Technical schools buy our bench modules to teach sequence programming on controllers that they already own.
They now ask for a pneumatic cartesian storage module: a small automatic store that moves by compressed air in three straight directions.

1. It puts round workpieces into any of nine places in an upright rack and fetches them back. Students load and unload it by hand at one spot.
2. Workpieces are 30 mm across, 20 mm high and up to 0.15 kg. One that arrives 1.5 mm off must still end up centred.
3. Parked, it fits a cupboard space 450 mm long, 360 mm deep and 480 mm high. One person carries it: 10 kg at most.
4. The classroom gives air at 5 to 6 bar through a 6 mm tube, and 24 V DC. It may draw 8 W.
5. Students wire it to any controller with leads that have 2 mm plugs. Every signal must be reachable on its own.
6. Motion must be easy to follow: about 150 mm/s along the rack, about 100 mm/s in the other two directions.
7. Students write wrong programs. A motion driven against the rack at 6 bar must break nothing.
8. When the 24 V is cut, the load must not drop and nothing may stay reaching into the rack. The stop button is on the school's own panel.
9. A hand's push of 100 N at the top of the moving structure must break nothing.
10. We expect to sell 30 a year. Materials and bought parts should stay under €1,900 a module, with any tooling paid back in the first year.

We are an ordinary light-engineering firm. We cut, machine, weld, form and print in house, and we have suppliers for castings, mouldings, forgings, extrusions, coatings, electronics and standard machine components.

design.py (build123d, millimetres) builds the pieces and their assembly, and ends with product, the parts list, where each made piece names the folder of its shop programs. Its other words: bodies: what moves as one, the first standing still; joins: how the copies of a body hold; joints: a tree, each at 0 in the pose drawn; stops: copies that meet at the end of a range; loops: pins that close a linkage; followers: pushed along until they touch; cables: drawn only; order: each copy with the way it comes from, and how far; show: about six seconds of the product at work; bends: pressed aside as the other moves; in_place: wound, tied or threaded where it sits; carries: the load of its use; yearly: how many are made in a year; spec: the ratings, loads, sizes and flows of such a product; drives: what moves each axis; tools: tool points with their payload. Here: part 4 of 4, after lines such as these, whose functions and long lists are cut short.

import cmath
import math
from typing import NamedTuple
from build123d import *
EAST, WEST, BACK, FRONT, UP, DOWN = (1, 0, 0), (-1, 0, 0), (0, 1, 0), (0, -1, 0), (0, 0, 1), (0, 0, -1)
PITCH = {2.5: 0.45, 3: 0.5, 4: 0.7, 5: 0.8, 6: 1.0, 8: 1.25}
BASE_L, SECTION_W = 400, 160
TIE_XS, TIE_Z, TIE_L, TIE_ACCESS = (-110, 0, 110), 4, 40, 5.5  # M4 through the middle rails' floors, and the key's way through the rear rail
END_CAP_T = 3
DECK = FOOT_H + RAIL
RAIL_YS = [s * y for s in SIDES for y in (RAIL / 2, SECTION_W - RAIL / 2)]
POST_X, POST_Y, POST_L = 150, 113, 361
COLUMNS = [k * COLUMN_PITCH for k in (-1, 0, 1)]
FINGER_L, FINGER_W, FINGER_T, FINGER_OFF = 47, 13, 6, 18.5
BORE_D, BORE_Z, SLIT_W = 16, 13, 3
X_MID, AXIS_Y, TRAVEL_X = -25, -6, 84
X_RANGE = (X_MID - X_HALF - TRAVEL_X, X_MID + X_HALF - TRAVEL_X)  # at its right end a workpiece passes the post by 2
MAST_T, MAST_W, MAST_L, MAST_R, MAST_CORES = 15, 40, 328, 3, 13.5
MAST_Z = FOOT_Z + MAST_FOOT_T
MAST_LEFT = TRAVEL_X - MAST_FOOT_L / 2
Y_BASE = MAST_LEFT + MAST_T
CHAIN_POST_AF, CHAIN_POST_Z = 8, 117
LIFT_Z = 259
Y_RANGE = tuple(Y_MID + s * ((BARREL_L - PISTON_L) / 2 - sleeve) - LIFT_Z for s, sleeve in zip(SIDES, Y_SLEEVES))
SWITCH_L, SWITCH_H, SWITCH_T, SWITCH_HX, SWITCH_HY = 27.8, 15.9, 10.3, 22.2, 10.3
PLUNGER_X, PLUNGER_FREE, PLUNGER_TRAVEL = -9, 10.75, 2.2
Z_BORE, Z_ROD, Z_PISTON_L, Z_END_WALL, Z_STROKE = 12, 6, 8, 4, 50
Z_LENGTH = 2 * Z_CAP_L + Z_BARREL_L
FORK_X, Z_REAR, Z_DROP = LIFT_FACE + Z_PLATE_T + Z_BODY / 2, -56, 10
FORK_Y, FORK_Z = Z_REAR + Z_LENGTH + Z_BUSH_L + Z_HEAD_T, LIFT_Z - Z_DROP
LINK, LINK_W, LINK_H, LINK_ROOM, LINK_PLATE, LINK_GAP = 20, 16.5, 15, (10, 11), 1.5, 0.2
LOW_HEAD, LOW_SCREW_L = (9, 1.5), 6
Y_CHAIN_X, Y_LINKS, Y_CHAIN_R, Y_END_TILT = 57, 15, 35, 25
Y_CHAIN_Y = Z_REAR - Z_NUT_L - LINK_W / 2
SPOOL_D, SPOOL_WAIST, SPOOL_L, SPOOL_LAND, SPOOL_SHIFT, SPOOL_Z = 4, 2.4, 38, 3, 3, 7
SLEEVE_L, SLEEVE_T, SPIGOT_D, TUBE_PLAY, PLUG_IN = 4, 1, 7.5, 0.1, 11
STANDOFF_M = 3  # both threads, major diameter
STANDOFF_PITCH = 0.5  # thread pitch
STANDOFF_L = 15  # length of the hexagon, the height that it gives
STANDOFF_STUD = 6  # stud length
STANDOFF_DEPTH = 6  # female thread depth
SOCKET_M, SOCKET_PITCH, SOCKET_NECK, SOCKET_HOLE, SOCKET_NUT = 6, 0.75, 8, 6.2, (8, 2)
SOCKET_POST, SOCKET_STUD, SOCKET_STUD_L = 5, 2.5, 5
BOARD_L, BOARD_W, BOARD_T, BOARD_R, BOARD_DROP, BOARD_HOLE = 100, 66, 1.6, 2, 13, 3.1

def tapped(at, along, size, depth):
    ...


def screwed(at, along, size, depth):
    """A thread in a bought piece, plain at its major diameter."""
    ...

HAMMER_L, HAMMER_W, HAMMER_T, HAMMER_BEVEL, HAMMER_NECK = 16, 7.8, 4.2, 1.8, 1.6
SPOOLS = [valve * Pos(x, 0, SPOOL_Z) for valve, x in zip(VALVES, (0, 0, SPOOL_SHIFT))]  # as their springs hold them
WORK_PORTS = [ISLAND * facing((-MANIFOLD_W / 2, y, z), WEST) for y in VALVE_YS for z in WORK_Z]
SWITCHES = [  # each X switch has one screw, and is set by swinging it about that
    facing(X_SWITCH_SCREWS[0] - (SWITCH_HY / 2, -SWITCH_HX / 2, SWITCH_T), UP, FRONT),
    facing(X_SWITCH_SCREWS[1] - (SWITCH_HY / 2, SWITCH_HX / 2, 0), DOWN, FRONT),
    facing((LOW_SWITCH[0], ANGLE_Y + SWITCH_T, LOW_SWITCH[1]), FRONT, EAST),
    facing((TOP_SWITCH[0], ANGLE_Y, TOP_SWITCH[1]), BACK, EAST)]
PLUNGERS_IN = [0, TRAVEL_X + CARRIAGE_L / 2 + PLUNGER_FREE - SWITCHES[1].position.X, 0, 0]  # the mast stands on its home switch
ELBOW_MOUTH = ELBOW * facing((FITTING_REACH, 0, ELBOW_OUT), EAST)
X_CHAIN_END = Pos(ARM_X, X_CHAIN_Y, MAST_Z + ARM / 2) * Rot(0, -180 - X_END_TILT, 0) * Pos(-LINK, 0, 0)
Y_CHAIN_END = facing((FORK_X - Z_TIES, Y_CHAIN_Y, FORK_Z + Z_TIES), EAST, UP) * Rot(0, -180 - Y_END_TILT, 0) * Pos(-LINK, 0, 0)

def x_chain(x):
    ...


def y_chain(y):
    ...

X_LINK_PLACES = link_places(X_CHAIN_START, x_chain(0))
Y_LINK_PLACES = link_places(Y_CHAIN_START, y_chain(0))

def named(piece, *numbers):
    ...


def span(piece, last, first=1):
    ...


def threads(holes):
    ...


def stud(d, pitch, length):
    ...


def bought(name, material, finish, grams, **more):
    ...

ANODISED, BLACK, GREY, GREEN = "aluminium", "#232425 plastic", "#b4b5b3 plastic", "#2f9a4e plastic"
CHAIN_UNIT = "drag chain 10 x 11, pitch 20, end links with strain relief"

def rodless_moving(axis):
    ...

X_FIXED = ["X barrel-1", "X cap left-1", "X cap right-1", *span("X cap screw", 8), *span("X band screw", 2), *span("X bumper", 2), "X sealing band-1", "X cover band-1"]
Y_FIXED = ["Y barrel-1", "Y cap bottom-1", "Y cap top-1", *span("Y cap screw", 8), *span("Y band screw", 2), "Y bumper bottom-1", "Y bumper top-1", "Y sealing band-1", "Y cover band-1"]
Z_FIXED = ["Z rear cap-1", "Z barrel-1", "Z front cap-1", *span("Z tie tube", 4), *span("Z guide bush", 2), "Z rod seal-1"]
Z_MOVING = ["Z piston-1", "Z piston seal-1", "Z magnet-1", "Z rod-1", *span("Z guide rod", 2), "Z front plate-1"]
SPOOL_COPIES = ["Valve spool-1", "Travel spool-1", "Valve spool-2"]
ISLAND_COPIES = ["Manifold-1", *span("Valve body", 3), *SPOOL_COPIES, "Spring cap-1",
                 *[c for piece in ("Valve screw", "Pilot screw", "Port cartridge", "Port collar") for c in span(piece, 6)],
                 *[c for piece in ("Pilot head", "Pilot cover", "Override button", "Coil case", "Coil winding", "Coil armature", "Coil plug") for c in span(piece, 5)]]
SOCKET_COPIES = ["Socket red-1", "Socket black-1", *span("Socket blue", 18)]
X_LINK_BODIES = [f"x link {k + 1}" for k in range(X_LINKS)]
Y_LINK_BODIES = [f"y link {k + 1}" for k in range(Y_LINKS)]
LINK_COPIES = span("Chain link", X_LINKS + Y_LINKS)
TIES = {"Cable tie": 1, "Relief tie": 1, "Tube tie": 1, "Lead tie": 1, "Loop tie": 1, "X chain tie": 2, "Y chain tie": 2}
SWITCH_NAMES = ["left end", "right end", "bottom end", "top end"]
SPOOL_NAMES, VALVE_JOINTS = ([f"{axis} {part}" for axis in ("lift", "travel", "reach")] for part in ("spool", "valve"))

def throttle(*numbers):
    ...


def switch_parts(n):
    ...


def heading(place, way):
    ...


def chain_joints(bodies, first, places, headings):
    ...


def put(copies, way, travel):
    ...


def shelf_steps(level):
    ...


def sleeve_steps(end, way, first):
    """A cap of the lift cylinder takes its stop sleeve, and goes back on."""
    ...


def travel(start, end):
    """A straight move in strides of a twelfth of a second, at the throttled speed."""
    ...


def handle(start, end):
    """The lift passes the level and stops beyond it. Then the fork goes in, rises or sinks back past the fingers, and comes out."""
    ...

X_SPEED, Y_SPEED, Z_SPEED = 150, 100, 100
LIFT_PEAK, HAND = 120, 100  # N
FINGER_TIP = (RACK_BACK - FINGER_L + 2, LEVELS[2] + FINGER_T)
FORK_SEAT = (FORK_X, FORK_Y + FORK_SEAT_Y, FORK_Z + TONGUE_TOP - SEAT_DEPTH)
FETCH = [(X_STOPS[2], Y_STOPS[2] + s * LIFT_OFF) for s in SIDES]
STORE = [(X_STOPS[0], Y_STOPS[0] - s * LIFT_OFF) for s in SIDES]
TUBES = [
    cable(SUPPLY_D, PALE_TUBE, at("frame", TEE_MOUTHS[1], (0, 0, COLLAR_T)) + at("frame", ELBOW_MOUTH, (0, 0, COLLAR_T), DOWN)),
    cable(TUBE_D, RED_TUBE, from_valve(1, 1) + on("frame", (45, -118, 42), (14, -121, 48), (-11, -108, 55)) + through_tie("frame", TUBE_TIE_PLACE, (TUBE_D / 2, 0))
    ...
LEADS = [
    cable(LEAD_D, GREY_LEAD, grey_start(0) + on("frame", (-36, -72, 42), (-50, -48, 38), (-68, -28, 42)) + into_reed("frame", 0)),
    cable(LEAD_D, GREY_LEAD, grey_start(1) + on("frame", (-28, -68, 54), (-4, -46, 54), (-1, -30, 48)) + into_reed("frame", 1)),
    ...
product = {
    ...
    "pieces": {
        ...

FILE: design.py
        "Lift chain end": bought(CHAIN_UNIT, "PA6-GF30", BLACK, 3),
        "Lift chain screw": bought("extra-low head socket screw M5 x 6", "mild steel", "zinc steel", 1.6, threads=stud(5, PITCH[5], LOW_SCREW_L)),
        "Box": bought("moulded junction box 120 x 80 x 50, base, drilled to order", "ABS", "#d9d8d0 plastic", 66),
        "Lid": bought("moulded junction box 120 x 80 x 50, lid, drilled to order", "ABS", "#d9d8d0 plastic", 40),
        **{f"Socket {colour}": bought(f"2 mm insulated panel socket M6 x 0.75 with M2.5 stud, {colour}, 10 A 60 V", "brass", finish, 2, threads=[
            *stud(SOCKET_M, SOCKET_PITCH, SOCKET_NECK),
            {"male": True, "d": SOCKET_STUD, "pitch": PITCH[SOCKET_STUD], "from": [0, 0, -BOARD_DROP], "to": [0, 0, -BOARD_DROP - SOCKET_STUD_L]}])
           for colour, finish in (("red", "#d22730 plastic"), ("black", BLACK), ("blue", "#2f9fe0 plastic"))},
        "Socket nut": bought("panel nut M6 x 0.75, 8 across flats", "brass", "nickel", 0.5, threads=[
            {"male": False, "d": SOCKET_M, "pitch": SOCKET_PITCH, "from": [0, 0, 0], "to": [0, 0, SOCKET_NUT[1]]}]),
        "Tie saddle": bought("screw-down cable tie saddle 14 x 6, for M3", "PA6", "#e4e2da plastic", 0.3),
        "Grommet": bought("rubber grommet for a 25 mm hole, 25 x 19, 2 mm panel", "rubber", "black rubber", 3),
        "Rail cap": bought("ribbed end plug 30 x 30", "PA6", "#a8a9a9 plastic", 4),
        "Post cap": bought("end cap for profile 30 x 30", "PA6", "#a8a9a9 plastic", 3.3),
        "Gusset": bought("die-cast angle bracket 30 x 30 for slot 8", "aluminium", "aluminium", 21),
        "Gusset cover": bought("clip-on cover for angle bracket 30 x 30", "PA6", BLACK, 2.5),
        "Tie mount": bought("self-adhesive cable tie mount 12 x 24, with tie", "PA6", "#e4e2da plastic", 0.6),
        **{piece: bought("cable tie 2.5 x 100, nylon, 80 N", "pa66", "#e4e2da plastic", 0.3, flexible=True) for piece in TIES},
        "Hammer nut": bought("hammer nut for profile 30, slot 8, M5, steel", "mild steel", "zinc steel", 3.6, threads=threads([tapped((0, 0, HAMMER_NECK), DOWN, 5, HAMMER_NECK + HAMMER_T)])),
        "Standoff": bought("male-female hexagon standoff M3 x 15 + 6, 5.5 across flats, brass", "brass", "nickel", 3.34, threads=[
            {"male": True, "d": STANDOFF_M, "pitch": STANDOFF_PITCH, "from": [0, 0, -1.5 * STANDOFF_PITCH], "to": [0, 0, -STANDOFF_STUD]},
            *threads([screwed((0, 0, STANDOFF_L), DOWN, STANDOFF_M, STANDOFF_DEPTH)])]),
        **{piece: {"bought": size, "finish": "black rubber" if piece == "Foot" else "zinc steel"} for piece, size in {
            "Foot": "FOOT 10x3", "Tie bolt": "ISO4762 M4x40", "Base dowel": "ISO2338 4x16", "Z plate dowel": "ISO2338 4x8", "Post screw": "ISO4762 M8x20", "Beam screw": "ISO4762 M8x40",
            "Gusset screw": "ISO4762 M5x12", "Shelf screw": "ISO4762 M5x12", "Finger screw": "ISO7045 M3x10", "X fixing screw": "ISO10642 M4x35",
            "Foot screw": "ISO10642 M4x16", "Mast screw": "ISO10642 M5x25", "Arm screw": "ISO10642 M3x12", "Guide screw": "ISO4762 M5x12",
            "Y fixing screw": "ISO4762 M4x12", "Bracket screw": "ISO4762 M3x8", "Switch screw": "ISO4762 M3x16", "Z plate screw": "ISO4762 M4x12",
            "Z fixing screw": "ISO10642 M4x10", "Fork screw": "ISO4762 M3x12", "Sensor screw": "ISO7045 M3x35", "Sensor nut": "ISO4032 M3",
            "Chain deck screw": "ISO10642 M3x6", "Chain screw": "ISO10642 M3x8", "Island screw": "ISO7045 M3x10", "Tee screw": "ISO7045 M3x16", "Box screw": "ISO7045 M3x6",
            "Lid screw": "TAPPING 3.5x19", "Board nut": "ISO4032 M2.5", "Saddle screw": "ISO7045 M3x8", "Switch washer": "ISO7089 M3"}.items()}},
    "bodies": {
        "frame": ["Base front-1"],
        "mast": [*rodless_moving("X"), *Y_FIXED, "Mast foot-1", *span("Foot screw", 4), "Mast profile-1", *span("Mast screw", 2), "Chain arm-1", *span("Arm screw", 2),
                 "Chain post-1", "Chain guide-1", "Hammer nut-9", "Guide screw-1", "Tie mount-1", *span("Y fixing screw", 2), "Low bracket-1", "Top bracket-1",
                 *span("Bracket screw", 2), *named("Microswitch", 3, 4), *switch_parts(3), *switch_parts(4), *span("Tab boot", 8, 5), *span("Switch screw", 6, 3),
                 *span("Magnetic sensor", 6, 4), *throttle(3, 4),
                 "Chain start-2", "Chain end-1", *span("Chain screw", 2), "X chain tie-2", "Y chain tie-1"],
        "lift": [*rodless_moving("Y"), *Z_FIXED, "Z plate-1", *span("Z plate screw", 2), *span("Z plate dowel", 2), *span("Z fixing screw", 2),
                 *named("Magnetic sensor", 7, 8), *throttle(5, 6), "Lift chain end-1", "Lift chain screw-1", "Y chain tie-2", "Loop tie-1"],
        "fork": [*Z_MOVING, "Fork-1", *span("Fork screw", 2), "Fork sensor-1", "Sensor screw-1", "Sensor nut-1"],
        **{body: [copy] for body, copy in zip(X_LINK_BODIES + Y_LINK_BODIES, LINK_COPIES)},
        **{f"{end} plunger": [copy] for end, copy in zip(SWITCH_NAMES, span("Switch plunger", 4))},
        **{body: [copy] for body, copy in zip(SPOOL_NAMES, SPOOL_COPIES)}},

    "joins": [  # screws on the moving bodies are set with threadlocker
        *[[copy, "Base front-1" if y < 0 else "Base rear-1", how] for piece, how in (("Rail cap", "press"), ("Foot", "glue")) for copy, y in zip(span(piece, 8), 2 * RAIL_YS)],
        *[[f"Post cap-{n}", f"Post-{n}", "press"] for n in (1, 2)],
        *[[f"Gusset cover-{n}", f"Gusset-{n}", "clamp"] for n in (1, 2)],  # its lugs snap in
        *[[sensor, f"{axis} barrel-1", "clamp"] for sensor, axis in zip(span("Magnetic sensor", 8), "XXXYYYZZ")],  # each by a set screw of its own
        *[[f"{dowel}-{n}", piece, "press"] for dowel, piece in (("Base dowel", "Base front-1"), ("Z plate dowel", "Z plate-1")) for n in (1, 2)],
        *[[f"Y bumper {end}-1", f"Y cap {end}-1", "press"] for end in ("bottom", "top")],
        *[[f"Tab boot-{2 * n - 1 + k}", tab, "press"] for n in range(1, 5) for k, tab in enumerate(switch_parts(n)[:2])],
        *[[tie, link, "tie"] for tie, link in zip(span("X chain tie", 2) + span("Y chain tie", 2), ("Chain start-1", "Chain end-1", "Chain start-2", "Lift chain end-1"))],
        ["Tie mount-1", "Mast profile-1", "glue"],
        ["Tee plug-1", "Tee collar-1", "press"],  # a toothed ring behind the collar grips it
        *[[bumper, cap, "press"] for bumper, cap in zip(span("X bumper", 2), X_FIXED[1:3])],
        *[[f"{axis} yoke pin-1", f"{axis} carriage-1", "press"] for axis in "XY"],
        *[[f"Port {piece}-{n}", seat_in, "press"] for n in range(1, 7) for piece, seat_in in (("cartridge", "Manifold-1"), ("collar", f"Port cartridge-{n}"))],
        *[[copy, "Z front cap-1", "press"] for copy in span("Z tie tube", 4) + span("Z guide bush", 2)],
        *[[copy, "Z front plate-1", "press"] for copy in ("Z rod-1", *span("Z guide rod", 2))],
        ["Z piston-1", "Z rod-1", "press"],
        *[[part, f"Microswitch-{n}", "press"] for n in range(1, 5) for part in switch_parts(n)],
        *[[f"Throttle collar-{n}", f"Throttle body-{n}", "press"] for n in range(1, 7)],
        *[[collar, "Supply tee-1", "press"] for collar in span("Tee collar", 3)],
        ["Elbow collar-1", "Elbow body-1", "press"], ["Elbow body-1", "Elbow stem-1", "press"]],
    "joints": [
        {"name": "x", "type": "slide", "on": "frame", "moves": "mast", "at": [TRAVEL_X, AXIS_Y, DECK + BORE_Z], "axis": EAST, "range": X_RANGE},
        {"name": "y", "type": "slide", "on": "mast", "moves": "lift", "at": [Y_BASE + BORE_Z, AXIS_Y, LIFT_Z], "axis": UP, "range": Y_RANGE},
        {"name": "z", "type": "slide", "on": "lift", "moves": "fork", "at": [FORK_X, Z_REAR + Z_LENGTH, FORK_Z], "axis": BACK, "range": [0, Z_STROKE]},
        *chain_joints(X_LINK_BODIES, "frame", X_LINK_PLACES, x_chain(0)),
        *chain_joints(Y_LINK_BODIES, "mast", Y_LINK_PLACES, y_chain(0)),
        *[{"name": f"{end} switch", "type": "slide", "on": parent, "moves": f"{end} plunger", "at": (place * Pos(PLUNGER_X, PLUNGER_FREE, SWITCH_T / 2)).position,
           "axis": heading(place, FRONT), "range": [-pressed, PLUNGER_TRAVEL - pressed]}
          for end, parent, place, pressed in zip(SWITCH_NAMES, ("frame", "frame", "mast", "mast"), SWITCHES, PLUNGERS_IN)],
        *[{"name": name, "type": "slide", "on": "frame", "moves": body, "at": place.position, "axis": EAST,
           "range": [low, low + 2 * SPOOL_SHIFT]} for name, body, place, low in zip(VALVE_JOINTS, SPOOL_NAMES, SPOOLS, (-SPOOL_SHIFT, -SPOOL_SHIFT, -2 * SPOOL_SHIFT))]],
    "loops": [
        {"between": [X_LINK_BODIES[-1], "mast"], "at": X_CHAIN_END.position, "axis": BACK},
        {"between": [Y_LINK_BODIES[-1], "lift"], "at": Y_CHAIN_END.position, "axis": BACK}],
    "followers": [{"joint": f"{end} switch", "between": [plunger, cam], "toward": -1}
                  for end, plunger, cam in zip(SWITCH_NAMES, span("Switch plunger", 4), ("X wiper-1", "X wiper-2", "Z plate-1", "Y wiper-2"))],
    "stops": [
        *[{"joint": "x", "at": end, "between": ["X piston-1", bumper]} for end, bumper in zip(X_RANGE, span("X bumper", 2))],
        *[{"joint": "y", "at": end, "between": ["Y piston-1", bumper]} for end, bumper in zip(Y_RANGE, ("Y bumper bottom-1", "Y bumper top-1"))],
        *[{"joint": "z", "at": end, "between": ["Z piston-1", cap]} for end, cap in zip((0, Z_STROKE), ("Z rear cap-1", "Z front cap-1"))]],
    "bends": [[f"{axis} {band} band-1", copy] for axis in "XY" for band, copies in (
        ("sealing", [f"{axis} piston-1", *span(f"{axis} piston cup", 2)]), ("cover", [f"{axis} piston-1", f"{axis} carriage-1", *span(f"{axis} wiper", 2)])) for copy in copies],
    "drives": [  # rated at 5 bar, peak at 6, before seal friction; z pulls back with three quarters of it
        {"joint": "x", "by": ["X barrel-1", "X piston-1"], "rated": 100, "peak": 120, "speed": X_SPEED},
        {"joint": "y", "by": ["Y barrel-1", "Y piston-1"], "rated": 100, "peak": LIFT_PEAK, "speed": Y_SPEED},
        {"joint": "z", "by": ["Z barrel-1", "Z piston-1"], "rated": 56, "peak": 68, "speed": Z_SPEED}],
    "tools": [{"on": "Fork-1", "at": FORK_SEAT, "payload_kg": 0.15}],
    "carries": [{"on": ["Fork-1"], "newtons": 1.5}, {"on": ["Finger left-9", "Finger right-9"], "newtons": 1.5}],
    # +24 V for sensors and switches: from the red socket, fused at 0.5 A on the board, 0.17 A drawn; 0 V: the black socket.
    # The outside panel feeds and fuses the coils. Its stop button cuts them: X halts with both chambers filled, Y locks on its air, Z draws in.
    # Coils, 17 mA each: output sockets 5Y00 to 5Y04, XH headers J14 to J18 with freewheel diodes, five black leads to the valve island.
    # Column sensors, 10 mA each: grey leads over the deck to J1 to J3. Level sensors: through the X chain to J4 to J6.
    # Fork out and fork in, 10 mA each, and the fork sensor, 25 mA: through both chains to J7, J8 and J9. X starts only on "fork in".
    # End switches: left and right over the deck to J10 and J11, bottom and top through the X chain to J12 and J13.
    # Air, 5 to 6 bar: tee, 6 mm tube, island, six 4 mm tubes to the throttles; both reach tubes run through the X chain.
    # Leads end in keyed plugs and push-on receptacles, tubes go 11 into their fittings; they are drawn up to the mouths
    "cables": TUBES + LEADS,
    "order": [
        {"put": ["Base front-1"]}, put(span("Base dowel", 2), BACK, 20), put("Base rear-1", BACK, 30),
        {"put": span("Tie bolt", 3), "path": [[0, TIE_L + 5, 0], [0, 0, -20]]},
        *[put(named("Rail cap", *numbers), way, 20) for numbers, way in (((1, 2), WEST), ((3, 4), WEST), ((5, 6), EAST), ((7, 8), EAST))],
        put(span("Foot", 8), DOWN, 10),
        put(span("Post", 2), UP, 20), put(span("Post screw", 2), DOWN, 50),
        *[put(named("Hammer nut", n, n + 1), UP, POST_L) for n in (1, 3, 5, 7)],
        put("Beam-1", UP, 40), put("Beam screw-1", WEST, 60), put("Beam screw-2", EAST, 60), put(span("Post cap", 2), UP, 20),
        put(span("Gusset", 2), BACK, 40), put(named("Gusset screw", 3, 4), BACK, 40), put(named("Gusset screw", 1, 2), UP, 40), put(span("Gusset cover", 2), [0, 1, 1], 30),
        *[step for level in range(3) for step in shelf_steps(level)],
        put(X_FIXED + rodless_moving("X"), UP, 40), put(span("X fixing screw", 4), DOWN, 40),
        *[put([f"Microswitch-{n}", f"Switch plunger-{n}", *switch_parts(n)], UP, 20) for n in (1, 2)],
        put(span("Switch washer", 2), UP, 10), put(span("Switch screw", 2), UP, 20), put(span("Tab boot", 4), FRONT, 10),
        put(span("Magnetic sensor", 3), FRONT, 15), put(throttle(1), FRONT, 15), put(throttle(2), FRONT, 15),
        {"group": "mast", "steps": [
            {"put": ["Mast foot-1"]}, put("Mast profile-1", UP, 20), put(span("Mast screw", 2), DOWN, 30), put("Chain arm-1", UP, 20), put(span("Arm screw", 2), DOWN, 20),
            put("Chain post-1", FRONT, 20), put("Hammer nut-9", UP, MAST_L / 2), put("Chain guide-1", WEST, 15), put("Guide screw-1", WEST, 20), put("Tie mount-1", FRONT, 10)]},
        put("@mast", UP, 30), put(span("Foot screw", 4), UP, 30),
        {"group": "lift cylinder", "steps": [
            {"put": ["Y barrel-1", "Y sealing band-1", "Y cover band-1", *rodless_moving("Y")]}, *sleeve_steps("bottom", DOWN, 1), *sleeve_steps("top", UP, 2)]},
        put("@lift cylinder", UP, MAST_L + 20), put(span("Y fixing screw", 2), WEST, 30),
        put(["Low bracket-1", "Top bracket-1"], UP, 60), put(span("Bracket screw", 2), EAST, 40),
        *[put([f"Microswitch-{n}", f"Switch plunger-{n}", *switch_parts(n)], BACK, 30) for n in (3, 4)],
        put(span("Switch screw", 6, 3), BACK, 30), put(span("Tab boot", 8, 5), EAST, 10),
        put(span("Magnetic sensor", 6, 4), FRONT, 15), put(throttle(3), FRONT, 15), put(throttle(4), FRONT, 15),
        {"group": "reach unit", "steps": [
            {"put": ["Z plate-1"]}, put(span("Z plate dowel", 2), WEST, 10), put(Z_FIXED + Z_MOVING, EAST, 15), put(span("Z fixing screw", 2), WEST, 20),
            put("Magnetic sensor-7", UP, 15), put("Magnetic sensor-8", DOWN, 15),
            put(throttle(5), EAST, 15), put(throttle(6), EAST, 15), put("Fork-1", BACK, 20), put(span("Fork screw", 2), BACK, 60),
            put("Fork sensor-1", UP, 35), put("Sensor screw-1", WEST, 40), put("Sensor nut-1", EAST, 15)]},
        put("@reach unit", EAST, 40), put(span("Z plate screw", 2), EAST, 50),
        put("Chain start-1", UP, 20), put("Chain deck screw-1", UP, 30), put("Chain start-2", FRONT, 20), put("Chain screw-2", FRONT, 30),
        *[{"put": [link], "in_place": "opened"} for link in (*LINK_COPIES, "Chain end-1", "Lift chain end-1")],  # each link's cheeks spring over the pins of the last
        put("Chain screw-1", FRONT, 30), put("Lift chain screw-1", FRONT, 30),
        # The fitter screws the elbow in first and swings it aside for the silencers
        put(ISLAND_COPIES, UP, 60), put(span("Island screw", 2), UP, 80), put(span("Silencer", 2), FRONT, 20), put(["Elbow stem-1", "Elbow body-1", "Elbow collar-1"], FRONT, 25),
        put(span("Standoff", 2), UP, 15), put(["Supply tee-1", *span("Tee collar", 3)], UP, 20), put(span("Tee screw", 2), UP, 25), put("Tee plug-1", WEST, 15),
        put("Box-1", UP, 20), put(span("Box screw", 4), UP, 60), put("Grommet-1", EAST, 15), put("Tie saddle-1", UP, 60), put("Saddle screw-1", UP, 60),
        {"put": [c for piece, count in TIES.items() for c in span(piece, count)], "in_place": "tied"},
        {"group": "lid", "steps": [
            {"put": ["Lid-1"]}, put(SOCKET_COPIES, UP, 25), put(span("Socket nut", 20), DOWN, 20), put("Interface board-1", DOWN, 20), put(span("Board nut", 20), DOWN, 20)]},
        put("@lid", UP, 30), put(span("Lid screw", 4), UP, 30)],
    "show": [*travel((0, 0), FETCH[1]), *handle(*FETCH), *travel(FETCH[1], STORE[1]), *handle(*STORE), *travel(STORE[1], (0, 0))],
    "spec": {
        "size": [BASE_L + 2 * END_CAP_T, 2 * SECTION_W, None], "grams": 9000, "volts": 24, "watts": 8,
        "loads": [  # the lift stalled at 6 bar against a pair of fingers or on one tip, either way, and a hand on the mast and on the chain post
            {"on": "Fork-1", "newtons": LIFT_PEAK, "way": DOWN, "at": FORK_SEAT},
            {"on": "Finger left-9", "newtons": LIFT_PEAK, "way": DOWN, "at": [COLUMNS[2] - FINGER_OFF, *FINGER_TIP]},
            {"on": "Finger right-9", "newtons": LIFT_PEAK, "way": UP, "at": [COLUMNS[2] + FINGER_OFF, *FINGER_TIP]},
            {"on": "Mast profile-1", "newtons": HAND, "way": EAST, "at": [MAST_LEFT, AXIS_Y - MAST_CORES, MAST_Z + MAST_L]},
            {"on": "Chain post-1", "newtons": HAND, "way": DOWN, "at": [Y_CHAIN_X, Y_CHAIN_Y + LINK_W / 2, CHAIN_POST_Z]}],
        "flows": [
            {"of": "air", "bar": 6, "in": (ELBOW_MOUTH * Pos(0, 0, -SLEEVE_L)).position, "out": (port * Pos(0, 0, -SLEEVE_L)).position,
             "open": {valve: opened}, "shut": {valve: shut}, "bore": 1.5}
            for port, valve, (opened, shut) in zip(WORK_PORTS[1::2], VALVE_JOINTS, ((SPOOL_SHIFT, 0), (SPOOL_SHIFT, -SPOOL_SHIFT), (0, -2 * SPOOL_SHIFT)))]},
}
